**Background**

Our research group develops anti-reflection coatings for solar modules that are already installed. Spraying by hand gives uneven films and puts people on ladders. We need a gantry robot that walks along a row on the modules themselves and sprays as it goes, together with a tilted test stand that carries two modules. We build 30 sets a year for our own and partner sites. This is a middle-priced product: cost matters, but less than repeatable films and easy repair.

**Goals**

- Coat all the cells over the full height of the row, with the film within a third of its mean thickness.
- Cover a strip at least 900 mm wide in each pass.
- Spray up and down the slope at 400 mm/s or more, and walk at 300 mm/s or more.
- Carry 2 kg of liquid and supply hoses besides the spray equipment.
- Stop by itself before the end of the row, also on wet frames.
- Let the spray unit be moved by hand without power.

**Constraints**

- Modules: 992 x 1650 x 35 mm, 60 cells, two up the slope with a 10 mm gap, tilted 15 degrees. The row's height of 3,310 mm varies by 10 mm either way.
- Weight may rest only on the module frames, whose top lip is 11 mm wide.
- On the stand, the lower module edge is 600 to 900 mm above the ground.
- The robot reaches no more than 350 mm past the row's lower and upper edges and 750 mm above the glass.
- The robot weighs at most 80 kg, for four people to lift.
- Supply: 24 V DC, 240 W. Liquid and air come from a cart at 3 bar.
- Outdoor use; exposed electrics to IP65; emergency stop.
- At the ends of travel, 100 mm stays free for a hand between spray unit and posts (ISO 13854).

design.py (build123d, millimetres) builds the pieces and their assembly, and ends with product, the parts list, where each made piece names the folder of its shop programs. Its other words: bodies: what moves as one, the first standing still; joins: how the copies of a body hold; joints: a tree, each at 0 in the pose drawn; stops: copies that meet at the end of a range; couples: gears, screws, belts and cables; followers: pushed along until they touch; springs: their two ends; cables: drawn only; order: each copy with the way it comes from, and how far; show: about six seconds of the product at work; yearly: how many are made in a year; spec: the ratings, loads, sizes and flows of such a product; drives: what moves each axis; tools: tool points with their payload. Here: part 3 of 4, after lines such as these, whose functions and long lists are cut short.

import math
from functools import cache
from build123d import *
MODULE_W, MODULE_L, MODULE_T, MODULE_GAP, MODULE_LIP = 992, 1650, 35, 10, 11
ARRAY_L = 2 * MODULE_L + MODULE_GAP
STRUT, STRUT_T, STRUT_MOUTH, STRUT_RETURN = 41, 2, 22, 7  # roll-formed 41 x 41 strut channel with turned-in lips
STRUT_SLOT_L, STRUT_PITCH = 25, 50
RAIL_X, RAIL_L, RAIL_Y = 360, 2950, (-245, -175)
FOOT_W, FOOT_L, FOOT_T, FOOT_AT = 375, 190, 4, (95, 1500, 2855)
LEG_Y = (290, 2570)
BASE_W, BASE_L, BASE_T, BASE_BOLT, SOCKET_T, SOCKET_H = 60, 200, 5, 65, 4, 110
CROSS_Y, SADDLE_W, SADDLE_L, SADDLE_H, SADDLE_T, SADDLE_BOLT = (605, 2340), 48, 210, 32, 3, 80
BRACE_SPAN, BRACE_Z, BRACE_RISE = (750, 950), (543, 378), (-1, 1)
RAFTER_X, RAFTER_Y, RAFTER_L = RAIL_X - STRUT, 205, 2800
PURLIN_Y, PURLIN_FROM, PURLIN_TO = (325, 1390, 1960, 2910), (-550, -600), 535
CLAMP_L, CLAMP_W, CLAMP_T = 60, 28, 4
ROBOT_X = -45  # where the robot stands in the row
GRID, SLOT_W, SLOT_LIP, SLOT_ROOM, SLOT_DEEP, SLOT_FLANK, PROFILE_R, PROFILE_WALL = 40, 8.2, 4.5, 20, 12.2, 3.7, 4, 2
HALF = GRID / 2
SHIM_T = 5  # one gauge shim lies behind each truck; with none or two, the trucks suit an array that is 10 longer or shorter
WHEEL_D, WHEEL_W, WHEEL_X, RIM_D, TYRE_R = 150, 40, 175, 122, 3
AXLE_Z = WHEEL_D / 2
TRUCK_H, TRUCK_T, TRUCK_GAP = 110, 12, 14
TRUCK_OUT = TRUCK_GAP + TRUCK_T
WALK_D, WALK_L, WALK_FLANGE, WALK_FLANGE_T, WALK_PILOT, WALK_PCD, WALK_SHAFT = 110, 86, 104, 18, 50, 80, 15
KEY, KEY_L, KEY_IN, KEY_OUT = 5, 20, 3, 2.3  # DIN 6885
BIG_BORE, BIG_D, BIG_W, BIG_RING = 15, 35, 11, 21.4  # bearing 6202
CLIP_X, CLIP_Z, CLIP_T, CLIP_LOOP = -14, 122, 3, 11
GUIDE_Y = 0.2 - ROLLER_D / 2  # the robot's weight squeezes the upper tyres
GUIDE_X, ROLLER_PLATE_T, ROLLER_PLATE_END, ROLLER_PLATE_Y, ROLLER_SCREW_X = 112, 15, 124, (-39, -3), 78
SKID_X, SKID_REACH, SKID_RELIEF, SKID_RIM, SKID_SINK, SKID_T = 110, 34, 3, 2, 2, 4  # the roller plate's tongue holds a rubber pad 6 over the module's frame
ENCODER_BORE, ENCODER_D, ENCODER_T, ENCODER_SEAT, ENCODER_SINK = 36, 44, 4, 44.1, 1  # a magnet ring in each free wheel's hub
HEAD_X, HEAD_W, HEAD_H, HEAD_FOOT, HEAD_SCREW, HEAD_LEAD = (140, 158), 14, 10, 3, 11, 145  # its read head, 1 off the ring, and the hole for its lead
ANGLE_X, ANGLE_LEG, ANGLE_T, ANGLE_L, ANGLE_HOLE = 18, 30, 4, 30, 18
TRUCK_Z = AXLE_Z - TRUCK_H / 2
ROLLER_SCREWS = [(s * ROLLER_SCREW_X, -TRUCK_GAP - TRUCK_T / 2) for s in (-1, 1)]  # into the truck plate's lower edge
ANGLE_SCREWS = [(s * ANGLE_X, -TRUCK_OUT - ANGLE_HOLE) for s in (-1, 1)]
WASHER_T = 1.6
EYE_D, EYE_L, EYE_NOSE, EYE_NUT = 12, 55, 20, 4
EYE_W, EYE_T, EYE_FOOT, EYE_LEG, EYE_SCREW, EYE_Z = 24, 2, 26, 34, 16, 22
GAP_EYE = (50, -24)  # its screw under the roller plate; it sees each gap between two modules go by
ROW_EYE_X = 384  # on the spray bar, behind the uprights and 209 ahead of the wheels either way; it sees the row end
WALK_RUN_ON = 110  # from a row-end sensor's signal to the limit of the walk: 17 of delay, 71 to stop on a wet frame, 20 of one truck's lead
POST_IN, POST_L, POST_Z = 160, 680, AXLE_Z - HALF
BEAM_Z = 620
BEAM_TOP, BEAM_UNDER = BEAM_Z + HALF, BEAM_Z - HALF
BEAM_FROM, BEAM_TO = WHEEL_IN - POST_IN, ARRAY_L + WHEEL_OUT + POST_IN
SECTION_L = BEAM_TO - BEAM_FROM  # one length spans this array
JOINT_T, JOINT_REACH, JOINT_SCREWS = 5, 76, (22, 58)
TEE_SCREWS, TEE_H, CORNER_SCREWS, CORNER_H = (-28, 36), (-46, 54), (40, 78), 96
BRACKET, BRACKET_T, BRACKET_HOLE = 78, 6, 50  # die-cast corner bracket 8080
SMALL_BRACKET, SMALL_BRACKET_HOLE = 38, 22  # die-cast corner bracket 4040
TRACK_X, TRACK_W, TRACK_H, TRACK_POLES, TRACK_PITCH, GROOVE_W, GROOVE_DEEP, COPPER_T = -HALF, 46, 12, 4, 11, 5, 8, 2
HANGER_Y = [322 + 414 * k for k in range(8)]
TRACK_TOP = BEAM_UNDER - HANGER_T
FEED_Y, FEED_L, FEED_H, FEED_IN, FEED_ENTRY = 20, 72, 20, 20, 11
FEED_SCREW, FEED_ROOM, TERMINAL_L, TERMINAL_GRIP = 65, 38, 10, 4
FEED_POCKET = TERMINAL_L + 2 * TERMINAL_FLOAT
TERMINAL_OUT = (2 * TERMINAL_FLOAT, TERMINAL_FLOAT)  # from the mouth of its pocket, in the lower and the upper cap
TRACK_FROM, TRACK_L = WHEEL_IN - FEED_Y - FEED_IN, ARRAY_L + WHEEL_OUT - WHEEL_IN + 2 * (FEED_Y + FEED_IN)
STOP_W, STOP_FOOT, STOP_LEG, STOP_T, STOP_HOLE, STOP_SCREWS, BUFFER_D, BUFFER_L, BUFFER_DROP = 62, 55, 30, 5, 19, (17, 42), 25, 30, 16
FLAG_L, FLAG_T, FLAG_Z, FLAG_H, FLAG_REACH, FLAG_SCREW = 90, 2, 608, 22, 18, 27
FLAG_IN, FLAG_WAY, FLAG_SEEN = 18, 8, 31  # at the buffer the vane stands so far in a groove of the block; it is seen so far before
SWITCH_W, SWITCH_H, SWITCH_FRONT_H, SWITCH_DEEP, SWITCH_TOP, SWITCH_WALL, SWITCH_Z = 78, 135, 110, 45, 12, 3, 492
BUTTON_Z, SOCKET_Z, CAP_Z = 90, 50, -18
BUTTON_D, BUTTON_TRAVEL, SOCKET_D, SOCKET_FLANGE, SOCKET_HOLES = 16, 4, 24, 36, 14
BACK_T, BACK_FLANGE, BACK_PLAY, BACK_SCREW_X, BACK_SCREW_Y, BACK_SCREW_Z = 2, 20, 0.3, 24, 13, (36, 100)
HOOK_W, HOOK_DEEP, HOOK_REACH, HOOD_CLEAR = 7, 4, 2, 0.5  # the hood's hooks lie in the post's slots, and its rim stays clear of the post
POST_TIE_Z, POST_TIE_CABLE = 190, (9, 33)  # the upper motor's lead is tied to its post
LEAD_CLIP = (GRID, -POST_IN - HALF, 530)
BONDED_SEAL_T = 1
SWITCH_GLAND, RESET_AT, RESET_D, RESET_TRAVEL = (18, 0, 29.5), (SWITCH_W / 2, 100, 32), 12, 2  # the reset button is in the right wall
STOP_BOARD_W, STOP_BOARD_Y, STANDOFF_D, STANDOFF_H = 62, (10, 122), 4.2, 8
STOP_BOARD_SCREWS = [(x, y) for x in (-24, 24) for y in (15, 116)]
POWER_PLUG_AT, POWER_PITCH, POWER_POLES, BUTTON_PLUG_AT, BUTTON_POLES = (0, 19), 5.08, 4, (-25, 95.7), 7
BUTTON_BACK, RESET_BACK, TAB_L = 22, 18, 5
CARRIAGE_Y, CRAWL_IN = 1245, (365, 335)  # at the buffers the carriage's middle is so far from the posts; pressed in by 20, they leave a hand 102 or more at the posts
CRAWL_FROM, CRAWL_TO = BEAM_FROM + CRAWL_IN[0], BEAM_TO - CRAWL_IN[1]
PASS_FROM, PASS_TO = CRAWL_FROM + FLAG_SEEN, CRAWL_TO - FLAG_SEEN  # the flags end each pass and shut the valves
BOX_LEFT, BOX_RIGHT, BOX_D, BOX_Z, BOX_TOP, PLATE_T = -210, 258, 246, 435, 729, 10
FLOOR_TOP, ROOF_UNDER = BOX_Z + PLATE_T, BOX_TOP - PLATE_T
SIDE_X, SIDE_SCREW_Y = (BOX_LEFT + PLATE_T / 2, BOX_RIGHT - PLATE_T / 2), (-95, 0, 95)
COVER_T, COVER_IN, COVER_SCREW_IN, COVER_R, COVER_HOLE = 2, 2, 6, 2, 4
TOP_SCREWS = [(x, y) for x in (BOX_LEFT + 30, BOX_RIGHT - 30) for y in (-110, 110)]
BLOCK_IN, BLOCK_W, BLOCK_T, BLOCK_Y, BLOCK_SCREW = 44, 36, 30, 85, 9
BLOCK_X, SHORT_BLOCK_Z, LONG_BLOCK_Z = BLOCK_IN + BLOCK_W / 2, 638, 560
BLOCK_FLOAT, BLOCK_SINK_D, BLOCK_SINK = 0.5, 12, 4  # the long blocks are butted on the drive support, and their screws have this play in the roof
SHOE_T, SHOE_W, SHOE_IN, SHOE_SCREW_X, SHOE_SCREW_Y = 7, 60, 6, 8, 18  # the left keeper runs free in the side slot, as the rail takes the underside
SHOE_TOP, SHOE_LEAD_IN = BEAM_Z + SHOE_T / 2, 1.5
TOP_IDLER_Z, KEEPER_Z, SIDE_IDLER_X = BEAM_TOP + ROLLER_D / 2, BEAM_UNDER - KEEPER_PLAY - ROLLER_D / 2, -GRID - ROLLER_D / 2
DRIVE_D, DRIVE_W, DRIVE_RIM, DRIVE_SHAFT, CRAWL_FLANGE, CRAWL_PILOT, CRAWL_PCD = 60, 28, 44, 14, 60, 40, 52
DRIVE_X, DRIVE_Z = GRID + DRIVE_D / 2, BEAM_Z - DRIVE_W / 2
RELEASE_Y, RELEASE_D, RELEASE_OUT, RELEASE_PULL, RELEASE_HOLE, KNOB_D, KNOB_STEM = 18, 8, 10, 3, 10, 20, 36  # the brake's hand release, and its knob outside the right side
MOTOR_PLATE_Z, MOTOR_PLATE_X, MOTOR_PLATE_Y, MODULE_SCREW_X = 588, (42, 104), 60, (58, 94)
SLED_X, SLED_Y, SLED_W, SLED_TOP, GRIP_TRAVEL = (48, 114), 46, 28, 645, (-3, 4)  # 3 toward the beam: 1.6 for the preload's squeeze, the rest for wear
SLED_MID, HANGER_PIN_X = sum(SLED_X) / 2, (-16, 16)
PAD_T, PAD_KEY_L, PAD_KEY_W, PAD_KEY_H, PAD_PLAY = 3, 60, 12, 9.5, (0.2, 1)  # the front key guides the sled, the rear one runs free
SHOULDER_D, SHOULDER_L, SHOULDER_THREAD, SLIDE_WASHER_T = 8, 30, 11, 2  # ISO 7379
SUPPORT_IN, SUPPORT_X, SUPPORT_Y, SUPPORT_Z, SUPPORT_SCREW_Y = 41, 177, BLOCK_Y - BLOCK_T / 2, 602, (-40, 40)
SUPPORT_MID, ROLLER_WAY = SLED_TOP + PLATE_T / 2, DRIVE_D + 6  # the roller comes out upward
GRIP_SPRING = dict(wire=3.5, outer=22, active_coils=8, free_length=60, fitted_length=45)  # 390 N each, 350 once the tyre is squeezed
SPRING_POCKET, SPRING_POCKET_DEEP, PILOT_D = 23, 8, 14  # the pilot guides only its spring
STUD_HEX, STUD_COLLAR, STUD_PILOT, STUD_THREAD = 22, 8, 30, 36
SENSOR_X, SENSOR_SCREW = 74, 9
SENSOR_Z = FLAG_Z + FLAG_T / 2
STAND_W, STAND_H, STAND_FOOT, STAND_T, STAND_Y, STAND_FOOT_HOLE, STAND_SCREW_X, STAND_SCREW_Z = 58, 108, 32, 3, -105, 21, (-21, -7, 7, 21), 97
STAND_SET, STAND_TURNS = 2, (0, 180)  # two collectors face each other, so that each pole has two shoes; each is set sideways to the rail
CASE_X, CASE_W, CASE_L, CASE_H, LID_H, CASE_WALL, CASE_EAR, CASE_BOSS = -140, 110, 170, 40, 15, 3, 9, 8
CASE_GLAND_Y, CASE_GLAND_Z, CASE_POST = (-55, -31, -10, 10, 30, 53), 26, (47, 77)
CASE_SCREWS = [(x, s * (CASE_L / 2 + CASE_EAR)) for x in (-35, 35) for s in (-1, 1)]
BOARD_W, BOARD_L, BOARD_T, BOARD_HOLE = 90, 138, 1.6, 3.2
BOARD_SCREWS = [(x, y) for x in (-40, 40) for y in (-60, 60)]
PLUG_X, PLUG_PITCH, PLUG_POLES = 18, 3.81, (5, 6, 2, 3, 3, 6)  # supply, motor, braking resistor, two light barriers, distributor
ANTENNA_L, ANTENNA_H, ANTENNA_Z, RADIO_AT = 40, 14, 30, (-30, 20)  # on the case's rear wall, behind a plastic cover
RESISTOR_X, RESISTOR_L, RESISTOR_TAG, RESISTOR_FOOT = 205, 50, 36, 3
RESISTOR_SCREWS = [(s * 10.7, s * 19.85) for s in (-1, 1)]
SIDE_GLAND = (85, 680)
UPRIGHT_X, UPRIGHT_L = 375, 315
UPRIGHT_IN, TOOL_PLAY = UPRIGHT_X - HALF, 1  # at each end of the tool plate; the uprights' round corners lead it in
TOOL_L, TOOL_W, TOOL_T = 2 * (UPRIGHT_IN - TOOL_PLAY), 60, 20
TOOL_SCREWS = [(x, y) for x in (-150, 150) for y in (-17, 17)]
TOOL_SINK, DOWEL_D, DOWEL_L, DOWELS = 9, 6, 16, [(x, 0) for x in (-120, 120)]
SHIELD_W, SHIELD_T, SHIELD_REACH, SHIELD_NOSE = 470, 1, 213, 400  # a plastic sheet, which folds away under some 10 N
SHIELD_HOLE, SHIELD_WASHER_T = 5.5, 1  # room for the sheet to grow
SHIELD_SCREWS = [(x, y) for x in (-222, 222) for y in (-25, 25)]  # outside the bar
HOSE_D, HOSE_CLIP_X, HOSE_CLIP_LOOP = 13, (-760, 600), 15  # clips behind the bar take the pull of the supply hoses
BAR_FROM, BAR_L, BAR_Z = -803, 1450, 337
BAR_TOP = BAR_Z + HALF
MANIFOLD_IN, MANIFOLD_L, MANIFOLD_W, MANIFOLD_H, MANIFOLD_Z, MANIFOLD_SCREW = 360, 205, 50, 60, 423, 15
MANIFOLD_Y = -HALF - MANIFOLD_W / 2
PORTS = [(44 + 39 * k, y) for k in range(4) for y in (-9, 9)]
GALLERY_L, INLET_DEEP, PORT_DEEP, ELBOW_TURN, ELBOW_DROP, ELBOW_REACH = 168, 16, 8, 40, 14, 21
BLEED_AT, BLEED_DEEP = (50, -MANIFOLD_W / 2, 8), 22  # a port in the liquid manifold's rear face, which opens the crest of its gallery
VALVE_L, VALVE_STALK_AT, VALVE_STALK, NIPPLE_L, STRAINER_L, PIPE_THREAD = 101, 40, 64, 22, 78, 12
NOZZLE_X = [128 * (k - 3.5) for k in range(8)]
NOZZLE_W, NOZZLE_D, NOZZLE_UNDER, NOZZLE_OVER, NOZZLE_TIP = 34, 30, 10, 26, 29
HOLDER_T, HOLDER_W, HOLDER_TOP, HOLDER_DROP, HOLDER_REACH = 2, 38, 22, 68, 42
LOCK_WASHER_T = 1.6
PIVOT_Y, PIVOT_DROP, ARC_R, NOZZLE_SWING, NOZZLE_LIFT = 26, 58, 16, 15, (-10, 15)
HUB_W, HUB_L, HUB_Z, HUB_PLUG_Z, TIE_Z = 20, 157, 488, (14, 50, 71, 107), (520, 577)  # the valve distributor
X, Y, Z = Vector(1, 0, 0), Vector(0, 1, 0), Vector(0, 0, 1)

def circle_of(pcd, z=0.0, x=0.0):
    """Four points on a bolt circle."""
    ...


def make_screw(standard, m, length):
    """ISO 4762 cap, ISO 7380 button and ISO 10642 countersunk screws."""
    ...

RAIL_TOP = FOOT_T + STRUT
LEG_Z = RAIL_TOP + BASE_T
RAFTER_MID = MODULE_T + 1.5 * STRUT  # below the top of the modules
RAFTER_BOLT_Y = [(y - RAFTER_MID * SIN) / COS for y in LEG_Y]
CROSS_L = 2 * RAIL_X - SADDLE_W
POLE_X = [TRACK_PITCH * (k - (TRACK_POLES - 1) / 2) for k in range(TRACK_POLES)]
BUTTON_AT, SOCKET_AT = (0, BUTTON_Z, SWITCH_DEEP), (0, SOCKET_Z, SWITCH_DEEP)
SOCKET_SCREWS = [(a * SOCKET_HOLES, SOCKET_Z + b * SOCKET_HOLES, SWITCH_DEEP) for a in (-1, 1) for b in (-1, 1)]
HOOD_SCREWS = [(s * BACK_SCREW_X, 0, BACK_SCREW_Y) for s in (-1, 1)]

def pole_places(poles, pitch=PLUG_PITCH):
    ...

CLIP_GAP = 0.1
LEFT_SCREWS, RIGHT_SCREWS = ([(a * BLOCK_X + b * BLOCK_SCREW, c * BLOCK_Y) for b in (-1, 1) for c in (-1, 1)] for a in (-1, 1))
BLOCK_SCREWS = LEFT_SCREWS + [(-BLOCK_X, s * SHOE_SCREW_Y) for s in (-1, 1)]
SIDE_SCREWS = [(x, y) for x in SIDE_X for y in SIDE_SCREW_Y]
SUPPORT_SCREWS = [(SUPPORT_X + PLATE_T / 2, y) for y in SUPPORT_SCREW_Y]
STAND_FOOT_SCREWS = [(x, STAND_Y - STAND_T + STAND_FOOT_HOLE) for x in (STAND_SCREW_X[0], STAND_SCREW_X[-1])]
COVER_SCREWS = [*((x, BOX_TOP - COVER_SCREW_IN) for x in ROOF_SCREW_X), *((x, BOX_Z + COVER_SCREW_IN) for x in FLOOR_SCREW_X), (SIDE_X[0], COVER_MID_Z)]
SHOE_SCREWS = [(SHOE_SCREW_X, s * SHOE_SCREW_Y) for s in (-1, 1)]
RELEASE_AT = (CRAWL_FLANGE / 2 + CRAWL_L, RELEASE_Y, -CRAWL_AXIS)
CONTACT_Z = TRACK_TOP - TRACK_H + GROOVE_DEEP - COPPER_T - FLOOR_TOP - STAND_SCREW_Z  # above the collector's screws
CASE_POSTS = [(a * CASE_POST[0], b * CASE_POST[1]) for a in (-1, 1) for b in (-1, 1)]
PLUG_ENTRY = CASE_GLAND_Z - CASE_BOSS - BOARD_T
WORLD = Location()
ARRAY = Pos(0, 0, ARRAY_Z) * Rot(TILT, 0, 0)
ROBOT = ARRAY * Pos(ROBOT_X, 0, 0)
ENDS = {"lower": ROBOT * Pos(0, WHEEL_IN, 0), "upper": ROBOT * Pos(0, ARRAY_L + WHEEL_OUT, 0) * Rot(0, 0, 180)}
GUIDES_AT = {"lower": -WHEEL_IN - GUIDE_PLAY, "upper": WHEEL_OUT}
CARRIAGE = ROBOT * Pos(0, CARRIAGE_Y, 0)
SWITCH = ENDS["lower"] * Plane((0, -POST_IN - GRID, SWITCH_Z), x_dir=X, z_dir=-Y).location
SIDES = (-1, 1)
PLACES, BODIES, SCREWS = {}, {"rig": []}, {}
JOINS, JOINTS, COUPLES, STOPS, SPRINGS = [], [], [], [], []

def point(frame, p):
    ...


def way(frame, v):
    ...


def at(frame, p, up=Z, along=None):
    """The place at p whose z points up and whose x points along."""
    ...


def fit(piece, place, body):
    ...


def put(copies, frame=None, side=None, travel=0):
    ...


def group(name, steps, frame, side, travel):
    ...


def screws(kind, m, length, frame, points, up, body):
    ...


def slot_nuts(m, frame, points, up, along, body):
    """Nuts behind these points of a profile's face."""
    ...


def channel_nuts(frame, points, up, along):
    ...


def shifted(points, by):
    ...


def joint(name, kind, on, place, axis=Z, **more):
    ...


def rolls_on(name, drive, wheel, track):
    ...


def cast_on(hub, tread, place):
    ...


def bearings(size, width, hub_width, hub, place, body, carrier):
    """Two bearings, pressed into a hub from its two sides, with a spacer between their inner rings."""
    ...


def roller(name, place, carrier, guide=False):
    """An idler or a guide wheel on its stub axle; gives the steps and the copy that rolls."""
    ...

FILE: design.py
def keyed_wheel(name, hub, tread, place, shaft, width, carrier):
    """A tyred hub on a gearbox's shaft, with key, end washer and screw; gives the steps and the tyre."""
    key = fit("Key", at(place, (shaft / 2 - KEY_IN, 0, 2 + KEY_L / 2), X, Z), name)
    hub, tread = fit(hub, place, name), fit(tread, place, name)
    joint(name, "hinge", carrier, place * Pos(0, 0, width / 2))
    return [put(key, place, X, 8), *group(name, cast_on(hub, tread, place), place, Z, width + 3),
            put(fit("End washer M6", place * Pos(0, 0, width), name), place, Z, 5), screws("Button screw", 6, 16, place, [(0, 0, width + 2)], Z, name)], tread


def sensor(piece, place, body):
    """A sensor between two nuts in its bracket, which one screw holds at place."""
    bracket = place * Pos(0, -EYE_SCREW, 0)
    barrel = at(bracket, (0, 0, EYE_Z), Y)
    return [put(fit("Sensor bracket", bracket, body), place, Z, 10), screws("Button screw", 6, 12, place, [(0, 0, EYE_T)], Z, body),
            *group(f"{piece.lower()} {len(PLACES['Sensor bracket'])}", [put(fit(piece, barrel * Pos(0, 0, EYE_NOSE), body)),
                   put(fit("Sensor nut", barrel * Pos(0, 0, -EYE_NUT), body), barrel, Z, EYE_NOSE + 6)], barrel, -Z, EYE_NOSE + 3),
            put(fit("Sensor nut", barrel * Pos(0, 0, EYE_T), body), barrel, Z, EYE_NOSE)]

def rig():
    feet = [fit("Foot plate", Pos(s * RAIL_X, y + along, 0), "rig") for s, y in zip(SIDES, RAIL_Y) for along in FOOT_AT]
    rails = [fit("Ground rail", at(WORLD, (s * RAIL_X, y, FOOT_T), Z, Y), "rig") for s, y in zip(SIDES, RAIL_Y)]
    JOINS.extend([foot, rails[k // len(FOOT_AT)], "weld"] for k, foot in enumerate(feet))  # MIG stitches; at all welds the zinc is ground off, and made good with zinc paint
    corners = [(s * RAIL_X, y) for y in LEG_Y for s in SIDES]
    base_bolts = [(x, y + s * BASE_BOLT, RAIL_TOP) for x, y in corners for s in SIDES]
    saddle_bolts = [(s * RAIL_X, y - s * SADDLE_BOLT, RAIL_TOP) for y in CROSS_Y for s in SIDES]
    steps = [put(rails), put(feet, WORLD, -Z, 10), put(channel_nuts(WORLD, base_bolts + saddle_bolts, Z, Y), WORLD, -Y, RAIL_L)]
    for k, y in enumerate(CROSS_Y):
        cross = fit("Cross member", at(WORLD, (-CROSS_L / 2, y, RAIL_TOP + SADDLE_T), -Z), "rig")
        saddles = [fit("Saddle", at(WORLD, (s * RAIL_X, y, RAIL_TOP + SADDLE_T), -Z, Y), "rig") for s in SIDES]
        JOINS.extend([saddle, cross, "weld"] for saddle in saddles)
        steps += group(f"cross member {k + 1}", [put(cross), put(saddles, WORLD, Z, 50)], WORLD, Z, 50)
    steps += [screws("Cap screw", 10, 20, WORLD, shifted(saddle_bolts, Z * SADDLE_T), Z, "rig"),
              put([fit("Post base", Pos(x, y, RAIL_TOP), "rig") for x, y in corners], WORLD, Z, 10),
              screws("Cap screw", 10, 20, WORLD, shifted(base_bolts, Z * BASE_T), Z, "rig")]
    legs = [fit("Front leg" if y == LEG_Y[0] else "Rear leg", at(WORLD, (x, y + STRUT / 2, LEG_Z), -Y, Z), "rig") for x, y in corners]
    leg_bolts = [(x, y + STRUT / 2, LEG_Z + 1.5 * STRUT_PITCH) for x, y in corners]
    steps += [put(legs, WORLD, Z, SOCKET_H + 5), screws("Cap screw", 10, 20, WORLD, shifted(leg_bolts, Y * SOCKET_T), Y, "rig"),
              put([fit("Nut M10", at(WORLD, p, -Y), "rig") for p in shifted(leg_bolts, -Y * STRUT_T)], WORLD, -Y, 45)]
    for piece, y, span, z, rise in zip(("Front brace", "Rear brace"), LEG_Y, BRACE_SPAN, BRACE_Z, BRACE_RISE):
        run = Vector(2 * RAIL_X, 0, rise * math.sqrt(span ** 2 - (2 * RAIL_X) ** 2))
        ends = [Vector(-RAIL_X, y - STRUT / 2, z) + run * k for k in (0, 1)]
        steps += [put(channel_nuts(WORLD, ends, -Y, Z), WORLD, Z, 1000),
                  put(fit(piece, at(WORLD, ends[0] - run.normalized() * STRUT_PITCH / 2, -Y, run), "rig"), WORLD, -Y, 20),
                  screws("Cap screw", 10, 20, WORLD, shifted(ends, -Y * STRUT_T), -Y, "rig")]
    under = -MODULE_T - STRUT
    for s in SIDES:
        bolts = [(s * (RAIL_X + STRUT / 2), y, -RAFTER_MID) for y in RAFTER_BOLT_Y]
        in_legs, (low, high) = ([fit("Crush sleeve", at(ARRAY, p, -X * s), "rig") for p in shifted(bolts, -X * s * inward)] for inward in (STRUT_T, STRUT + STRUT_T))
        *between, last = channel_nuts(ARRAY, [(s * RAFTER_X, y, under) for y in PURLIN_Y], Z, Y)
        steps += [put(in_legs, WORLD, Z, 35), put(fit("Rafter", at(ARRAY, (s * RAFTER_X, RAFTER_Y, under - STRUT), Z, Y), "rig"), ARRAY, -X * s, 20),
                  *(put(copies, ARRAY, Y, RAFTER_L) for copies in (low, between, high, last)),
                  put([fit("Washer M10", at(ARRAY, p, X * s), "rig") for p in bolts], ARRAY, X * s, 5), screws("Cap screw", 10, 100, ARRAY, shifted(bolts, X * s * 2), X * s, "rig"),
                  *(put([fit(piece, at(ARRAY, p, -X * s), "rig") for p in shifted(bolts, -X * s * (2 * STRUT + out))], ARRAY, -X * s, 22) for piece, out in (("Washer M10", 0), ("Nut M10", 2)))]
    crossings = [(s * RAFTER_X, y, under) for y in PURLIN_Y for s in SIDES]
    purlins = [fit(("Lower purlin", "Upper purlin")[k // 2], at(ARRAY, (PURLIN_FROM[k // 2], y, under)), "rig") for k, y in enumerate(PURLIN_Y)]
    steps += [put(purlins, ARRAY, Z, 20),
              screws("Cap screw", 10, 20, ARRAY, shifted(crossings, Z * STRUT_T), Z, "rig")]
    for k in range(2):
        place = ARRAY * Pos(0, MODULE_L / 2 + k * (MODULE_L + MODULE_GAP), 0)
        frame, laminate, cells = (fit(piece, place, "rig") for piece in ("Module frame", "Module laminate", "Module cells"))
        JOINS.extend([laminate, other, "glue"] for other in (frame, cells))
        steps.append(put([frame, laminate, cells], ARRAY, Z, 50))
    for s in SIDES:
        bolts = [(s * (MODULE_W + CLAMP_W) / 2, y, -MODULE_T) for y in PURLIN_Y]
        clamps = [fit("Module clamp", at(ARRAY, (s * MODULE_W / 2, y, 0), Z, X * s), "rig") for y in PURLIN_Y]
        JOINS.extend([clamp, f"Module frame-{k // 2 + 1}", "clamp"] for k, clamp in enumerate(clamps))
        steps += [put(channel_nuts(ARRAY, bolts, Z, X), ARRAY, X * s, 110), put(clamps, ARRAY, Z, 45),
                  screws("Cap screw", 10, 35, ARRAY, [(x, y, CLAMP_T - 20) for x, y, _ in bolts], Z, "rig")]
    return steps


def truck(end, frame, module):
    driven, free, g = f"{end} driven wheel", f"{end} free wheel", "walk"
    guides = frame * Pos(0, GUIDES_AT[end], TRUCK_Z - ROLLER_PLATE_T)
    clamps = [(x, y, TRUCK_Z - ROLLER_PLATE_T) for x, y in ROLLER_SCREWS + ANGLE_SCREWS]
    motor = at(frame, (-WHEEL_X, -TRUCK_OUT, AXLE_Z), Y)
    steps = [put(fit("Truck plate", at(frame, (0, -TRUCK_GAP, AXLE_Z), -Y), g)),
             put([fit("Walking gearbox", motor, g), fit("Walking motor", motor, g), fit("Walking shaft", motor, driven)], frame, -Y, 60),
             screws("Cap screw", 6, 20, motor, circle_of(WALK_PCD, TRUCK_T), Z, g)]
    wheel, tread = keyed_wheel(driven, "Driven hub", "Wheel tyre", motor * Pos(0, 0, TRUCK_OUT), WALK_SHAFT, WHEEL_W, g)
    rolls_on(driven, "walk", tread, module)
    axle = at(frame, (WHEEL_X, -TRUCK_GAP, AXLE_Z), Y)
    seat = axle * Pos(0, 0, TRUCK_GAP)
    hub, tread = fit("Free hub", seat, free), fit("Wheel tyre", seat, free)
    joint(free, "hinge", g, seat * Pos(0, 0, WHEEL_W / 2))
    rolls_on(free, "walk", tread, module)
    ring, head = fit("Encoder ring", seat * Pos(0, 0, ENCODER_SINK - ENCODER_T), free), at(frame, (0, -TRUCK_GAP, AXLE_Z), Y)
    plate, pad = fit("Roller plate", guides, g), fit("Skid pad", guides * Pos(0, 0, SKID_RELIEF + SKID_SINK - SKID_T), g)
    JOINS.extend([[ring, hub, "glue"], [pad, plate, "glue"]])
    steps += [*wheel, put(fit("Encoder head", head, g), head, Z, 10), screws("Button screw", 3, 10, head, [(sum(HEAD_X) / 2, s * HEAD_SCREW, HEAD_FOOT) for s in SIDES], Z, g),
              put(fit("Wheel axle", axle, g), axle, Z, 12), put(fit("End washer M8", axle * Pos(0, 0, -TRUCK_T), g), axle, -Z, 6),
              screws("Button screw", 8, 16, axle, [(0, 0, -TRUCK_T)], -Z, g),
              *group(free, cast_on(hub, tread, axle) + bearings(6202, BIG_W, WHEEL_W, hub, seat, free, g) + [put(ring, axle, -Z, 5)], axle, Z, WHEEL_W + 8),
              put(fit("E-clip 12", seat * Pos(0, 0, WHEEL_W + CLIP_GAP), g), axle, -X, 22),
              put([fit("Angle bracket", at(frame, (s * ANGLE_X, -TRUCK_OUT, TRUCK_Z), -X, -Y), g) for s in SIDES], frame, -Y, 10),
              screws("Button screw", 6, 16, frame, [(s * ANGLE_X, -TRUCK_OUT - ANGLE_T, TRUCK_Z + ANGLE_HOLE) for s in SIDES], -Y, g),
              *group(f"{end} roller plate", [put(plate), put(pad, frame, -Z, 8)], frame, -Z, 10), put([fit("Washer M6", at(frame, p, -Z), g) for p in clamps], frame, -Z, 5),
              screws("Cap screw", 6, 30, frame, shifted(clamps, -Z * WASHER_T), -Z, g),
              put([fit("Lock nut M6", frame * Pos(x, y, TRUCK_Z + ANGLE_T), g) for x, y in ANGLE_SCREWS], frame, Z, 12),
              *sensor("Gap sensor", at(guides, (*GAP_EYE, 0), -Z, -X), g)]
    for k, s in enumerate(SIDES):
        name = f"{end} guide wheel {k + 1}"
        guide, tread = roller(name, at(guides, (s * GUIDE_X, GUIDE_Y, 0), -Z), g, guide=True)
        steps += guide
        if end == "upper":
            rolls_on(name, "walk", tread, module)
    clip = at(frame, (CLIP_X, -TRUCK_OUT, CLIP_Z), -Y, -X)
    return steps + [put(fit("Cable clip", clip, g), clip, Z, 10), screws("Button screw", 5, 16, clip, [(0, 0, CLIP_T)], Z, g)]


def side_screws(s, z, on_post):
    """Where a tee or corner plate is screwed to the side of the level profile at height z, and to the post."""
    return [(s * GRID, y - POST_IN, z) for y in JOINT_SCREWS], [(s * GRID, -POST_IN - HALF, z + up) for up in on_post]


def bracket_screws(z):
    """Where a corner bracket is screwed to the top of the level profile at height z, and to the post."""
    return [(s * HALF, BRACKET_HOLE - POST_IN, z + HALF) for s in SIDES], [(s * HALF, -POST_IN, z + HALF + BRACKET_HOLE) for s in SIDES]


def level_nuts(frame, z):
    nuts = [nut for s in SIDES for nut in slot_nuts(8, frame, side_screws(s, z, ())[0], X * s, Y, "walk")]
    return put(nuts + slot_nuts(8, frame, bracket_screws(z)[0], Z, Y, "walk"), frame, -Y, 80)


def post_nuts(frame, z, on_post, end):
    nuts = [nut for s in SIDES for nut in slot_nuts(8, frame, side_screws(s, z, on_post)[1], X * s, Z, "walk")]
    return put(nuts + slot_nuts(8, frame, bracket_screws(z)[1], Y, Z, "walk"), frame, end, 170)


def post_joint(frame, piece, z, on_post):
    steps = []
    for s in SIDES:
        level, post = side_screws(s, z, on_post)
        steps += [put(fit(piece, at(frame, (s * (GRID + JOINT_T / 2), -POST_IN, z), X, Y), "walk"), frame, X * s, 10),
                  screws("Button screw", 8, 16, frame, shifted(level + post, X * s * JOINT_T), X * s, "walk")]
    level, post = bracket_screws(z)
    return steps + [put(fit("Corner bracket", frame * Pos(0, -POST_IN, z + HALF), "walk"), frame, (Y + Z).normalized(), 20),
                    screws("Button screw", 8, 16, frame, shifted(level, Z * BRACKET_T), Z, "walk"),
                    screws("Button screw", 8, 16, frame, shifted(post, Y * BRACKET_T), Y, "walk")]


BACK_SCREWS = [(x, y, 0) for x, y in zip((-HALF, HALF), BACK_SCREW_Z)]


def end_frame(end, frame, module):
    post = [put(fit("Post", frame * Pos(0, -POST_IN - HALF, POST_Z), "walk")), post_nuts(frame, AXLE_Z, CORNER_SCREWS, -Z), post_nuts(frame, BEAM_Z, TEE_SCREWS, Z)]
    if end == "lower":
        post.insert(1, put(slot_nuts(6, SWITCH, BACK_SCREWS, Z, Y, "walk") + slot_nuts(5, frame, [LEAD_CLIP], X, Z, "walk"), frame, Z, 240))
    return [*truck(end, frame, module), put(fit("Gauge shim", at(frame, (0, -TRUCK_OUT, AXLE_Z), -Y), "walk"), frame, -Y, 10),
            put(fit("Base profile", at(frame, (0, -TRUCK_OUT - SHIM_T, AXLE_Z), -Y), "walk"), frame, -Y, 20),
            screws("Button screw", 8, 35, frame, [(s * HALF, -TRUCK_GAP, AXLE_Z) for s in SIDES], Y, "walk"), level_nuts(frame, AXLE_Z),
            *group(f"{end} post", post, frame, -Y, 20), *post_joint(frame, "Corner plate", AXLE_Z, CORNER_SCREWS)]


def beam():
    g = "walk"
    steps = [put(fit("Beam section", at(ROBOT, (0, BEAM_FROM, BEAM_Z), Y), g)),
             put(slot_nuts(6, ROBOT, [(TRACK_X, y, BEAM_UNDER) for y in HANGER_Y], -Z, Y, g), ROBOT, -Y, SECTION_L)]
    rail = ROBOT * Pos(TRACK_X, TRACK_FROM, TRACK_TOP)
    return steps + [put([fit("Rail hanger", ROBOT * Pos(TRACK_X, y, BEAM_UNDER), g) for y in HANGER_Y], ROBOT, -Z, 10),
                    screws("Countersunk screw", 6, 16, ROBOT, [(TRACK_X, y, TRACK_TOP) for y in HANGER_Y], -Z, g),
                    put([fit("Conductor rail", rail, g), *(fit("Conductor", rail * Pos(x, 0, 0), g) for x in POLE_X)], ROBOT, -Y, TRACK_L)]


def beam_end(s, frame, limit):
    """Feed cap, stop and flag at the lower (s = -1) or upper end of the beam."""
    g, face = "walk", limit + s * (BLOCK_Y + BLOCK_T / 2)
    cap = at(ROBOT, (TRACK_X, TRACK_FROM + TRACK_L / 2 + s * (TRACK_L / 2 - FEED_IN), BEAM_UNDER), Z, -X * s)
    stop = at(ROBOT, (HALF + STOP_HOLE, face + s * BUFFER_L, BEAM_UNDER), -X * s, Y * s)
    stop_screws = [(x, 0, s * STOP_HOLE) for x in STOP_SCREWS]
    flag = at(ROBOT, (GRID, face + s * (FLAG_L / 2 - FLAG_IN), FLAG_Z), X, Y)
    flag_screws = [(x, BEAM_Z - FLAG_Z, 0) for x in (0, s * FLAG_SCREW)]
    nuts = slot_nuts(6, cap, [(0, -FEED_SCREW, 0)], -Z, Y, g) + slot_nuts(8, stop, stop_screws, Y, X, g) + slot_nuts(6, flag, flag_screws, Z, X, g)
    buffer = fit("Buffer", at(stop, (0, BUFFER_DROP, -s * STOP_HOLE), -X), g)
    STOPS.append({"joint": "crawl", "at": limit - CARRIAGE_Y, "between": [f"Long block-{1 if s < 0 else 2}", buffer]})
    end_stop = [put(fit("End stop", stop, g)), put(buffer, stop, -X, 18), put(fit("Lock nut M6", at(stop, (STOP_T, BUFFER_DROP, -s * STOP_HOLE), X), g), stop, X, 12)]
    return [put(nuts, ROBOT, Y * s, max(CRAWL_IN)), level_nuts(frame, BEAM_Z),
            put([fit("Feed cap", cap, g), *(fit("Feed terminal", cap * Pos(x, -FEED_IN - TERMINAL_OUT[s > 0], -FEED_H / 2), g) for x in POLE_X)], cap, -Y, FEED_IN + FEED_POCKET),
            screws("Button screw", 6, 30, cap, [(0, -FEED_SCREW, -FEED_H)], -Z, g),
            *group(f"end stop {s + 2}", end_stop, ROBOT, -Z, 10), screws("Button screw", 8, 16, stop, shifted(stop_screws, Y * STOP_T), Y, g),
            put(fit("Sensor flag", flag, g), flag, Z, 10), screws("Button screw", 6, 12, flag, shifted(flag_screws, Z * FLAG_T), Z, g)]


RELEASE = at(CARRIAGE * Pos(DRIVE_X, 0, MOTOR_PLATE_Z), RELEASE_AT, X)


def drive_unit():
    """Without power the carriage is moved by the brake's release knob, with the roller still gripping: the brake closes when the knob is let go, and motor and chopper
    hold it under 600 mm/s. The studs screw back by 18 to fit or change the roller; that is done only while the carriage stands on the lower buffer."""
    c, f = "crawl", CARRIAGE
    motor = f * Pos(DRIVE_X, 0, MOTOR_PLATE_Z)
    joint("grip", "slide", c, f * Pos(DRIVE_X, 0, BEAM_Z), X, range=list(GRIP_TRAVEL))
    joint("brake release", "slide", "grip", RELEASE, Z, range=[0, RELEASE_PULL], holds_by="hand")
    sled = [put(fit("Motor plate", motor, "grip")),
            put([fit("Crawl gearbox", motor, "grip"), fit("Crawl motor", motor, "grip"), fit("Crawl shaft", motor, "drive roller"), fit("Brake release", RELEASE, "brake release")], f, -Z, 50),
            screws("Cap screw", 5, 20, motor, circle_of(CRAWL_PCD, PLATE_T), Z, "grip")]
    wheel, tread = keyed_wheel("drive roller", "Drive hub", "Drive tyre", f * Pos(DRIVE_X, 0, DRIVE_Z), DRIVE_SHAFT, DRIVE_W, "grip")
    rolls_on("drive roller", c, tread, "Beam section-1")
    sled += [*wheel, put([fit("Spring module", f * Pos(SLED_X[1], s * SLED_Y, BEAM_Z), "grip") for s in SIDES], f, Z, 50),
             screws("Cap screw", 5, 20, f, [(x, s * SLED_Y, MOTOR_PLATE_Z) for s in SIDES for x in MODULE_SCREW_X], -Z, "grip")]
    pads = [fit("Slide pad", f * Pos(SLED_MID, s * SLED_Y, SLED_TOP - PAD_T), "grip") for s in SIDES]
    seat = SLED_X[1] - SPRING_POCKET_DEEP
    collar = seat + GRIP_SPRING["fitted_length"]
    springs = [fit("Grip spring", at(f, (seat, s * SLED_Y, BEAM_Z), X), c) for s in SIDES]
    SPRINGS.extend({"copy": spring, "from": ["grip", point(f, (seat, s * SLED_Y, BEAM_Z))], "to": [c, point(f, (collar, s * SLED_Y, BEAM_Z))]} for s, spring in zip(SIDES, springs))
    top = SLED_TOP + PLATE_T
    stack = lambda piece, z: put([fit(piece, f * Pos(SLED_MID + x, s * SLED_Y, z), "grip") for s in SIDES for x in HANGER_PIN_X], f, Z, SHOULDER_L + SHOULDER_THREAD + 3)
    support = fit("Drive support", f * Pos(0, 0, SLED_TOP), c)
    studs = [put(fit("Support plate", at(f, (SUPPORT_X, 0, SUPPORT_Z), X, Z), c)),
             put([fit("Preload stud", at(f, (collar + STUD_COLLAR, s * SLED_Y, BEAM_Z), -X), c) for s in SIDES], f, -X, 25),
             put([fit("Thin nut M10", at(f, (SUPPORT_X + PLATE_T, s * SLED_Y, BEAM_Z), X), c) for s in SIDES], f, X, 15)]
    STOPS.extend({"joint": "grip", "at": end, "between": [pads[0], support]} for end in GRIP_TRAVEL)
    return [*sled, put(pads, f, Z, 10), put(support, f, Z, 15),
            stack("Slide washer", top), stack("Hanger spring", top + SLIDE_WASHER_T), stack("Shoulder screw", SLED_TOP - PAD_T),
            put(springs, f, X, SPRING_POCKET_DEEP + 3), *group("studs", studs, f, X, STUD_PILOT + 3),
            screws("Cap screw", 5, 20, f, [(SUPPORT_X + PLATE_T, y, SUPPORT_MID) for y in SUPPORT_SCREW_Y], X, c)]


CASE = CARRIAGE * Pos(CASE_X, 0, FLOOR_TOP)
COLLECTORS = [CARRIAGE * Pos(TRACK_X, 0, FLOOR_TOP) * Rot(0, 0, turn) for turn in STAND_TURNS]


def collector(f):
    c, base = "crawl", f * Pos(0, STAND_Y, STAND_SCREW_Z)
    return [put(fit("Collector stand", f * Pos(0, STAND_Y - STAND_T, 0), c), f, Z, 10), screws("Button screw", 5, 12, f, [(x, y, STAND_T) for x, y in STAND_FOOT_SCREWS], Z, c),
            put([fit("Collector base", base, c), fit("Collector arms", base, c), *(fit("Collector shoe", base * Pos(x, 0, CONTACT_Z), c) for x in POLE_X)], f, Z, 40),
            screws("Button screw", 5, 12, base, [(x, -STAND_T, 0) for x in STAND_SCREW_X], -Y, c)]


def floor_unit():
    c, f = "crawl", CARRIAGE
    board = fit("Control board", CASE * Pos(0, 0, CASE_BOSS), c)
    plugs = [fit(f"Plug {poles} poles", CASE * Pos(PLUG_X, y, CASE_BOSS + BOARD_T), c) for poles, y in zip(PLUG_POLES, CASE_GLAND_Y)]
    JOINS.extend([plug, board, "solder"] for plug in plugs)
    floor, case = fit("Floor", f * Pos(0, 0, BOX_Z), c), fit("Case", CASE, c)
    dowels = [fit("Dowel", f * Pos(x, y, BOX_Z - DOWEL_L / 2), c) for x, y in DOWELS]
    antenna = fit("Antenna", at(CASE, (0, CASE_L / 2 - CASE_WALL, ANTENNA_Z), -Y), c)
    JOINS.extend([[antenna, case, "glue"], *([dowel, floor, "press"] for dowel in dowels)])
    return [put(floor), put(dowels, f, -Z, 10), put(case, f, Z, 10), put(fit("Braking resistor", f * Pos(RESISTOR_X, 0, FLOOR_TOP), c), f, Z, 10),
            screws("Button screw", 3, 10, f, [(RESISTOR_X + x, y, FLOOR_TOP + RESISTOR_FOOT) for x, y in RESISTOR_SCREWS], Z, c),
            screws("Button screw", 4, 12, CASE, [(x, y, CASE_WALL) for x, y in CASE_SCREWS], Z, c),
            *group("board", [put(board), put(plugs, f, Z, 10)], f, Z, CASE_H),
            screws("Button screw", 3, 8, CASE, [(x, y, CASE_BOSS + BOARD_T) for x, y in BOARD_SCREWS], Z, c),
            put([fit("Gland", at(CASE, (CASE_W / 2, y, CASE_GLAND_Z), X), c) for y in CASE_GLAND_Y], f, X, 12),
            {"put": [fit("Gland nut", at(CASE, (CASE_W / 2 - CASE_WALL, y, CASE_GLAND_Z), -X), c) for y in CASE_GLAND_Y], "path": [way(f, -X * 8), way(f, Z * CASE_H)]},
            {"put": [antenna], "path": [way(f, -Y * 5), way(f, Z * CASE_H)]}, put(fit("Case lid", CASE * Pos(0, 0, CASE_H), c), f, Z, 10),
            screws("Button screw", 4, 25, CASE, [(x, y, CASE_H + LID_H) for x, y in CASE_POSTS], Z, c),
            *(step for place in COLLECTORS for step in collector(place))]


def carriage():
    c, f = "crawl", CARRIAGE
    joint(c, "slide", "walk", f * Pos(0, 0, BEAM_Z), Y, range=[CRAWL_FROM - CARRIAGE_Y, CRAWL_TO - CARRIAGE_Y])
    steps, longs = [put(fit("Roof", f * Pos(0, 0, ROOF_UNDER), c))], []
    for end, s in zip(("front", "rear"), SIDES):
        y = s * BLOCK_Y
        short = [put(fit("Short block", f * Pos(-BLOCK_X, y, ROOF_UNDER), c))]
        long = [put(fit("Long block", f * Pos(BLOCK_X, y, ROOF_UNDER), c))]
        for holder, name, p, out in ((short, "left idler", (-BLOCK_IN, y, TOP_IDLER_Z), X), (short, "side idler", (SIDE_IDLER_X, y, SHORT_BLOCK_Z), -Z),
                                     (long, "right idler", (BLOCK_IN, y, TOP_IDLER_Z), -X), (long, "keeper", (BLOCK_IN, y, KEEPER_Z), -X)):
            idler, tread = roller(f"{end} {name}", at(f, p, out), c)
            holder += idler
            if name != "keeper":
                rolls_on(f"{end} {name}", c, tread, "Beam section-1")
        barrier = at(f, (SENSOR_X, y + s * BLOCK_T / 2, SENSOR_Z), Y * s)
        long += [put(fit("Light barrier", barrier, c), barrier, Z, 10), screws("Button screw", 3, 10, barrier, [(0, v * SENSOR_SCREW, 3) for v in SIDES], Z, c)]
        steps += group(f"{end} short block", short, f, Y * s, 70)
        longs += [*group(f"{end} long block", long, f, Y * s, 70), screws("Cap screw", 5, 40, f, [(BLOCK_X, s * (BLOCK_Y + BLOCK_T / 2), SUPPORT_MID)], Y * s, c)]
    shoe = f * Pos(-BLOCK_X, 0, SHOE_TOP)
    steps += [put(fit("Shoe block", f * Pos(-BLOCK_X, 0, ROOF_UNDER), c), f, -X, 40), put(fit("Keeper shoe", shoe, c), f, -Z, 10),
              put([fit("End washer M6", at(shoe, (x, y, -SHOE_T), -Z), c) for x, y in SHOE_SCREWS], f, -Z, 5),
              screws("Button screw", 6, 16, shoe, [(x, y, -SHOE_T - 2) for x, y in SHOE_SCREWS], -Z, c),
              screws("Countersunk screw", 6, 20, f, [(x, y, BOX_TOP) for x, y in BLOCK_SCREWS], Z, c), *group("crawl drive", drive_unit(), f, -Z, 180),
              screws("Countersunk screw", 5, 20, f, [(x, y, BOX_TOP) for x, y in SUPPORT_SCREWS], Z, c),
              *longs, screws("Button screw", 6, 16, f, [(x, y, BOX_TOP - BLOCK_SINK) for x, y in RIGHT_SCREWS], Z, c),
              put([fit(piece, at(f, (x + PLATE_T / 2, 0, FLOOR_TOP), -X, Z), c) for piece, x in zip(("Left side", "Right side"), SIDE_X)], f, -Z, 20),
              screws("Countersunk screw", 4, 20, f, [(x, y, BOX_TOP) for x, y in SIDE_SCREWS], Z, c),
              put(fit("Release knob", RELEASE * Pos(0, 0, RELEASE_OUT), "brake release"), f, X, KNOB_STEM),
              put(fit("Gland", at(f, (BOX_RIGHT, *SIDE_GLAND), X), c), f, X, 12), *group("floor", floor_unit(), f, -Z, 160),
              screws("Countersunk screw", 4, 20, f, [(x, y, BOX_Z) for x, y in SIDE_SCREWS], -Z, c)]
    return steps


def covers():
    c, f, steps = "crawl", CARRIAGE, []
    for s in SIDES:
        steps += [put(fit("End cover", at(f, (0, s * (BOX_D + COVER_T) / 2 + COVER_T / 2, BOX_Z), -Y), c), f, Z, 310),
                  screws("Button screw", 3, 8, f, [(x, s * (BOX_D / 2 + COVER_T), z) for x, z in COVER_SCREWS], Y * s, c)]
    return steps + [put(fit("Top cover", f * Pos(0, 0, BOX_TOP), c), f, Z, 10), screws("Button screw", 3, 8, f, [(x, y, BOX_TOP + COVER_T) for x, y in TOP_SCREWS], Z, c)]


def manifold_place(s):
    return at(CARRIAGE, (s * MANIFOLD_IN, MANIFOLD_Y, MANIFOLD_Z), Z, X * s)


def elbow_way(s):
    return Vector(-s * math.cos(math.radians(ELBOW_TURN)), -math.sin(math.radians(ELBOW_TURN)), 0)


def elbow_point(s, x, y):
    return Vector(s * (MANIFOLD_IN + x), MANIFOLD_Y + y, MANIFOLD_Z - MANIFOLD_H / 2)


def valve_place(s):
    return at(CARRIAGE, (s * (MANIFOLD_IN + MANIFOLD_L), MANIFOLD_Y, MANIFOLD_Z), X * s, -Z if s < 0 else Y)


def manifold_unit(s):
    """Liquid comes in on the left, through the strainer; air on the right. The taper threads are sealed with PTFE tape."""
    c, f, line = "crawl", CARRIAGE, valve_place(s)
    steps = [put(fit("Manifold" if s < 0 else "Air manifold", manifold_place(s), c)), put([fit("Elbow", at(f, elbow_point(s, x, y), -Z, elbow_way(s)), c) for x, y in PORTS], f, -Z, 10),
             put(fit("Valve", line, c), line, Z, 16)]
    line = line * Pos(0, 0, VALVE_L)
    if s < 0:
        steps += [put(fit("Bleed valve", at(manifold_place(s), BLEED_AT, -Y), c), f, Y, 10), put(fit("Nipple", line, c), line, Z, 16)]
        line = line * Pos(0, 0, NIPPLE_L)
        steps.append(put([fit("Strainer head", line, c), fit("Strainer bowl", at(line, (21, 0, STRAINER_L / 2), X), c)], line, Z, 16))
        line = line * Pos(0, 0, STRAINER_L)
    return steps + [put(fit("Hose tail", line, c), line, Z, 14)]


def nozzle_place(x):
    return CARRIAGE * Pos(x - NOZZLE_W / 2, HALF + PIVOT_Y, BAR_Z - PIVOT_DROP)

def nozzle_unit(k, x):
    """Its fans, 8 degrees thick, land 264 to 350 below and 125 to 172 above the tip. From flag to flag they pass wholly over all the cells,
    and wet tyres, skids and frames. Only one fan reaches the last 400 at either end, so from each flag the controller gives 1.7, 0.6 and 1.1 times
    the usual dose for 450 each, by speed and by pulsing the valve."""
    c, f, height, angle = "crawl", CARRIAGE, f"nozzle {k} height", f"nozzle {k} angle"
    holder, pivot = f * Pos(x, HALF, BAR_Z), nozzle_place(x)
    plate = fit("Nozzle plate", holder, height)
    seats = [(-HOLDER_T, 0, z) for z in (0, ARC_R)]
    washers = [fit("Lock washer M5", at(pivot, p, -X), angle) for p in seats]
    clamps = screws("Cap screw", 5, 12, pivot, shifted(seats, -X * LOCK_WASHER_T), -X, angle)
    steps = group(f"nozzle {k}", [put(plate), put(fit("Nozzle", pivot, angle), f, X, 40), put(washers, f, -X, 5), clamps], f, Y, 20)
    steps.append(screws("Button screw", 6, 12, holder, [(0, HOLDER_T, 0)], Y, c))
    clamp = steps[-1]["put"][0]
    joint(height, "slide", c, holder, Z, range=list(NOZZLE_LIFT), holds_by=[clamp, plate])
    joint(angle, "hinge", height, pivot, X, range=[-NOZZLE_SWING, NOZZLE_SWING], holds_by=[washers[1], plate])
    STOPS.extend({"joint": height, "at": end, "between": [plate, clamp]} for end in NOZZLE_LIFT)
    STOPS.extend({"joint": angle, "at": s * NOZZLE_SWING, "between": [clamps["put"][1], plate]} for s in SIDES)
    return steps


def spray_bar():
    c, f = "crawl", CARRIAGE
    uprights = [fit("Upright", f * Pos(s * UPRIGHT_X, 0, BAR_TOP), c) for s in SIDES]
    bar = fit("Spray bar", at(f, (BAR_FROM, 0, BAR_Z), X, Y), c)
    behind = [*NOZZLE_X, *HOSE_CLIP_X, -ROW_EYE_X, ROW_EYE_X]
    steps = [put(bar), put(slot_nuts(6, f, [(x, HALF, BAR_Z) for x in behind], Y, X, c), f, X, BAR_L), put(uprights, f, Z, 10),
             screws("Button screw", 8, 60, f, [(s * UPRIGHT_X, 0, BAR_Z - HALF) for s in SIDES], -Z, c)]
    for s in SIDES:
        bolts = [(s * UPRIGHT_X, -HALF, MANIFOLD_Z + v * MANIFOLD_SCREW) for v in SIDES]
        nuts = slot_nuts(6, f, bolts, -Y, Z, c) + slot_nuts(8, f, [(s * UPRIGHT_IN, 0, BOX_Z + SMALL_BRACKET_HOLE)], -X * s, Z, c)
        steps += [put(nuts, f, Z, UPRIGHT_L), *group(f"manifold {s + 2}", manifold_unit(s), f, -Y, 30), screws("Button screw", 6, 60, f, shifted(bolts, -Y * MANIFOLD_W), -Y, c)]
    for host, p, out in ((bar, (BAR_FROM, 0, BAR_Z), -X), (bar, (BAR_FROM + BAR_L, 0, BAR_Z), X), (uprights[1], (UPRIGHT_X, 0, BAR_TOP + UPRIGHT_L), Z)):
        cap = fit("End cap", at(f, p, out), c)
        JOINS.append([cap, host, "press"])
        steps.append(put(cap, f, out, 14))
    for k, x in enumerate(NOZZLE_X):
        steps += nozzle_unit(k + 1, x)
    for s, x in zip(SIDES, HOSE_CLIP_X):
        clip, corner = at(f, (x, HALF, BAR_Z), Y, -Z), bar_bracket(s)
        steps += [*sensor("Row-end sensor", at(f, (s * ROW_EYE_X, HALF, BAR_Z), Y), c),
                  put(fit("Hose clip", clip, c), f, Y, 10), screws("Button screw", 6, 12, clip, [(0, 0, CLIP_T)], Z, c),
                  put(fit("Small bracket", corner, c), corner, Y, 20), screws("Button screw", 8, 16, corner, [(0, BRACKET_T, SMALL_BRACKET_HOLE)], Y, c)]
    return steps


def bar_bracket(s):
    return at(CARRIAGE, (s * UPRIGHT_IN, 0, BOX_Z), Z, Y * s)


def tool():
    """The tool plate on its dowels, the shield under it, and the spray bar, which slides in from the rear and hangs on the plate by its brackets."""
    c, f, under = "crawl", CARRIAGE, BOX_Z - TOOL_T
    seats = [(x, y, under - SHIELD_T) for x, y in SHIELD_SCREWS]
    steps = [put(fit("Tool plate", f * Pos(0, 0, BOX_Z), c), f, -Z, 15), screws("Cap screw", 6, 20, f, [(x, y, under + TOOL_SINK) for x, y in TOOL_SCREWS], -Z, c),
             put(fit("Spray shield", at(f, (0, 0, under), -Z, -X), c), f, -Z, 10), put([fit("Washer M4", at(f, p, -Z), c) for p in seats], f, -Z, 5),
             screws("Button screw", 4, 8, f, shifted(seats, -Z * SHIELD_WASHER_T), -Z, c),
             *group("spray bar", spray_bar(), f, Y, 300), *(screws("Button screw", 8, 20, bar_bracket(s), [(0, SMALL_BRACKET_HOLE, BRACKET_T)], Z, c) for s in SIDES)]
    box = f * Pos(UPRIGHT_IN, 0, HUB_Z)
    distributor = fit("Distributor", box, c)
    steps.append(put([distributor, *(fit("Distributor plug", at(box, (-HUB_W, 0, z), -X), c) for z in HUB_PLUG_Z)], f, -X, 10))
    for z in TIE_Z:
        tie = fit("Cable tie", f * Pos(UPRIGHT_X, 0, z), c)
        JOINS.extend([tie, held, "tie"] for held in (distributor, "Upright-2"))
        steps.append({"put": [tie], "in_place": "tied"})
    return steps


def switch_box():
    g, f = "walk", SWITCH
    button, socket, reset = f * Pos(*BUTTON_AT), f * Pos(*SOCKET_AT), at(f, RESET_AT, X)
    box, inserts = fit("Switch box", f, g), [fit("Insert M3", at(f, p, -Y), g) for p in HOOD_SCREWS]
    JOINS.extend([insert, box, "press"] for insert in inserts)
    hood = [put(box), put(inserts, f, -Y, 8), put([fit("Reset button body", reset, g), fit("Reset button head", reset, "reset button")], f, X, 30),
            {"put": [fit("Reset nut", reset * Pos(0, 0, -SWITCH_WALL - 2), g)], "path": [way(f, -X * (RESET_BACK + TAB_L)), way(f, -Z * SWITCH_DEEP)]},
            put([fit("Stop button body", button, g), fit("Stop button head", button, "stop button")], f, Z, 40),
            put(fit("Panel nut", button * Pos(0, 0, -SWITCH_WALL - 2.5), g), f, -Z, 48),
            put([fit("Power socket", socket, g), fit("Dust cap", socket, g)], f, Z, 20),
            screws("Button screw", 3, 6, f, shifted(SOCKET_SCREWS, -Z * SWITCH_WALL), -Z, g),
            put(fit("Gland", at(f, SWITCH_GLAND, -Y), g), f, -Y, 12),
            {"put": [fit("Gland nut", at(f, Vector(SWITCH_GLAND) + Y * SWITCH_WALL, Y, Z), g)], "path": [way(f, Y * 8), way(f, -Z * SWITCH_DEEP)]}]
    JOINS.append(["Dust cap-1", "Power socket-1", "press"])
    joint("stop button", "slide", g, button, -Z, range=[0, BUTTON_TRAVEL], holds_by=["Stop button head-1", "Stop button body-1"])
    joint("reset button", "slide", g, reset, -Z, range=[0, RESET_TRAVEL], holds_by="hand")
    back, board, top = fit("Switch box back", f, g), fit("Stop board", f * Pos(0, 0, STANDOFF_H), g), STANDOFF_H + BOARD_T
    plugs = [fit("Power plug", at(f, (*POWER_PLUG_AT, top), Z, Y), g), fit(f"Plug {BUTTON_POLES} poles", f * Pos(*BUTTON_PLUG_AT, top), g)]
    JOINS.extend([plug, board, "solder"] for plug in plugs)
    standoffs = [fit("Standoff M3", f * Pos(x, y), g) for x, y in STOP_BOARD_SCREWS]
    gasket = fit("Switch box gasket", f * Pos(0, 0, BACK_T), g)
    clip = at(ENDS["lower"], LEAD_CLIP, X, -Y)
    JOINS.extend([[gasket, back, "glue"], *([standoff, back, "press"] for standoff in standoffs)])
    return [*group("switch box back", [put(back), put(standoffs, f, -Z, 10), put(gasket, f, Z, 10)], f, Z, 10),
            put([fit("Bonded seal M6", at(f, p), g) for p in shifted(BACK_SCREWS, Z * BACK_T)], f, Z, 10),
            screws("Button screw", 6, 12, f, shifted(BACK_SCREWS, Z * (BACK_T + BONDED_SEAL_T)), Z, g),
            *group("stop board", [put(board), put(plugs, f, Z, 10)], f, Z, 15),
            screws("Button screw", 3, 6, f, [(x, y, top) for x, y in STOP_BOARD_SCREWS], Z, g),
            {"group": "switch box", "steps": hood}, {"put": ["@switch box"], "path": [way(f, Y * (HOOK_REACH + BACK_PLAY)), way(f, Z * SWITCH_DEEP)]},
            screws("Button screw", 3, 6, f, shifted(HOOD_SCREWS, -Y * BACK_T), -Y, g),
            put(fit("Cable clip", clip, g), clip, Z, 10), screws("Button screw", 5, 12, clip, [(0, 0, CLIP_T)], Z, g)]


def robot():
    # The robot only rests on the row, and is lifted on and off by its trucks. The row-end sensors end the walk, with the leading axles 99 from the edge at the worst:
    # this is the rig's range, in the field it is the row's length. It walks only while a light barrier is in its flag, where the sensors have no purlin under them.
    # The beam's sag moves the lower truck outward, by 13 with the carriage at a flag and 23 in mid-span; its treads reach 38 onto the module, so they always cover its frame.
    reach = MODULE_W / 2 - ROW_EYE_X + WALK_RUN_ON
    joint("walk", "slide", "rig", ROBOT * Pos(0, ARRAY_L / 2, 0), X, range=[-reach - ROBOT_X, reach - ROBOT_X], after={"crawl": PASS_TO - CARRIAGE_Y}, lifts_off=True)
    steps = beam() + group("carriage", carriage(), ROBOT, -Y, CARRIAGE_Y - BEAM_FROM + BOX_D)
    for k, ((end, frame), limit) in enumerate(zip(ENDS.items(), (CRAWL_FROM, CRAWL_TO))):
        steps += [*beam_end(SIDES[k], frame, limit), *group(f"{end} end", end_frame(end, frame, f"Module frame-{k + 1}"), frame, -Y, 200),
                  *post_joint(frame, "Tee plate", BEAM_Z, TEE_SCREWS)]
    tie = fit("Post tie", ENDS["upper"] * Pos(0, -POST_IN - HALF, POST_TIE_Z), "walk")
    JOINS.append([tie, "Post-2", "tie"])
    return [*steps, {"put": [tie], "in_place": "tied"}, *tool(), *switch_box(), *covers()]


ORDER = rig() + group("robot", robot(), ARRAY, Z, 100)


def placed(piece, shape):
    return [place * shape for place in PLACES[piece]]


def fasteners(piece):
    return placed(piece, make_screw(*SCREWS[piece]))


# ---------------------------------------------------------------- cables and tubes

def cable(d, finish, frame, body, corners, end=None):
    """It runs from corner to corner, in arcs of 3.3 diameters; its last point lies on the body end."""
    corners = [Vector(p) for p in corners]
    ways = [(b - a).normalized() for a, b in zip(corners, corners[1:])]
    stations = [(corners[0], ways[0])]
    for corner, before, after in zip(corners[1:], ways, ways[1:]):
        reach = 3.3 * d * math.tan(math.radians(before.get_angle(after)) / 2)
        stations += [(corner - before * reach, before), (corner + after * reach, after)]
    stations.append((corners[-1], ways[-1]))
    stations = [s for s, following in zip(stations, stations[1:]) if (following[0] - s[0]).dot(s[1]) > 1] + stations[-1:]
    bodies = [body] * (len(stations) - 1) + [end or body]
    return {"d": d, "finish": finish, "through": [[on, point(frame, p), way(frame, v)] for on, (p, v) in zip(bodies, stations)]}


def switch_wires():
    """The supply from the socket to the stop board, and on to the lead; the bus pair straight from socket to lead; four wires to the stop button's two contacts,
    and three to the reset button. Their loops let the hood come off by 40, which frees both plugs."""
    (gx, _, gz), cup, z, low = SWITCH_GLAND, SWITCH_DEEP - 16, STANDOFF_H + BOARD_T + PLUG_ENTRY, STANDOFF_H + BOARD_T + 2.5
    y, (supply, minus, common, rail) = POWER_PLUG_AT[1], pole_places(POWER_POLES, POWER_PITCH)
    wires = [(2.4, "red", [(-4, 46, cup), (-4, 46, 16), (-4, 68, 16), (-4, 68, 33), (-22, 68, 33), (-22, 46, 33), (supply, 32, z), (supply, y, z)]),
             (2.4, "black", [(4, 46, cup), (4, 46, 16), (4, 74, 16), (4, 74, 37), (-28, 74, 37), (-28, 32, 37), (minus, 33, 32), (minus, 26, z), (minus, y, z)]),
             (2.4, "red", [(rail, y, z), (rail, 32, z), (22, 44, 33), (22, 60, 33), (31, 52, 38), (gx + 1.5, 24, gz + 2), (gx + 1.5, 12, gz)]),
             (2.4, "black", [(common, y, z), (common, 34, z), (17, 42, 29), (17, 70, 30), (32, 70, 30), (32, 36, 29), (gx, 20, gz - 1), (gx - 1, 12, gz - 1)]),
             (2, "grey", [(4, 54, cup), (4, 54, 22), (11, 44, 21), (11, 30, 30), (gx - 1, 20, gz + 2), (gx - 1, 12, gz + 1)])]
    (x, y), tab, reset = BUTTON_PLUG_AT, SWITCH_DEEP - BUTTON_BACK - TAB_L / 2, RESET_AT[0] - RESET_BACK - TAB_L / 2
    poles = [y + along for along in pole_places(BUTTON_POLES)]
    start = lambda y: [(x, y, z), (x + 11, y, z), (x + 11, y, low)]
    wires += [(1.2, colour, [*start(y), (17, y, low), (17, y, tab), (0, BUTTON_Z + along, tab)]) for y, along, colour in zip(poles, pole_places(4), ("red", "black") * 2)]
    wires += [(1.2, "blue", [*start(y), (10, y + 1.9, low), (10, y + 1.9, RESET_AT[2]), (reset, RESET_AT[1] + along, RESET_AT[2])]) for y, along in zip(poles[4:], pole_places(3))]
    return [cable(d, colour + " plastic", SWITCH, "walk", corners) for d, colour, corners in wires]


POLES = (("white", 1.2), ("red", 1.8), ("black", 1.8), ("green", 1.2))  # of the rail, from its left: bus A, +24 V, 0 V, bus B
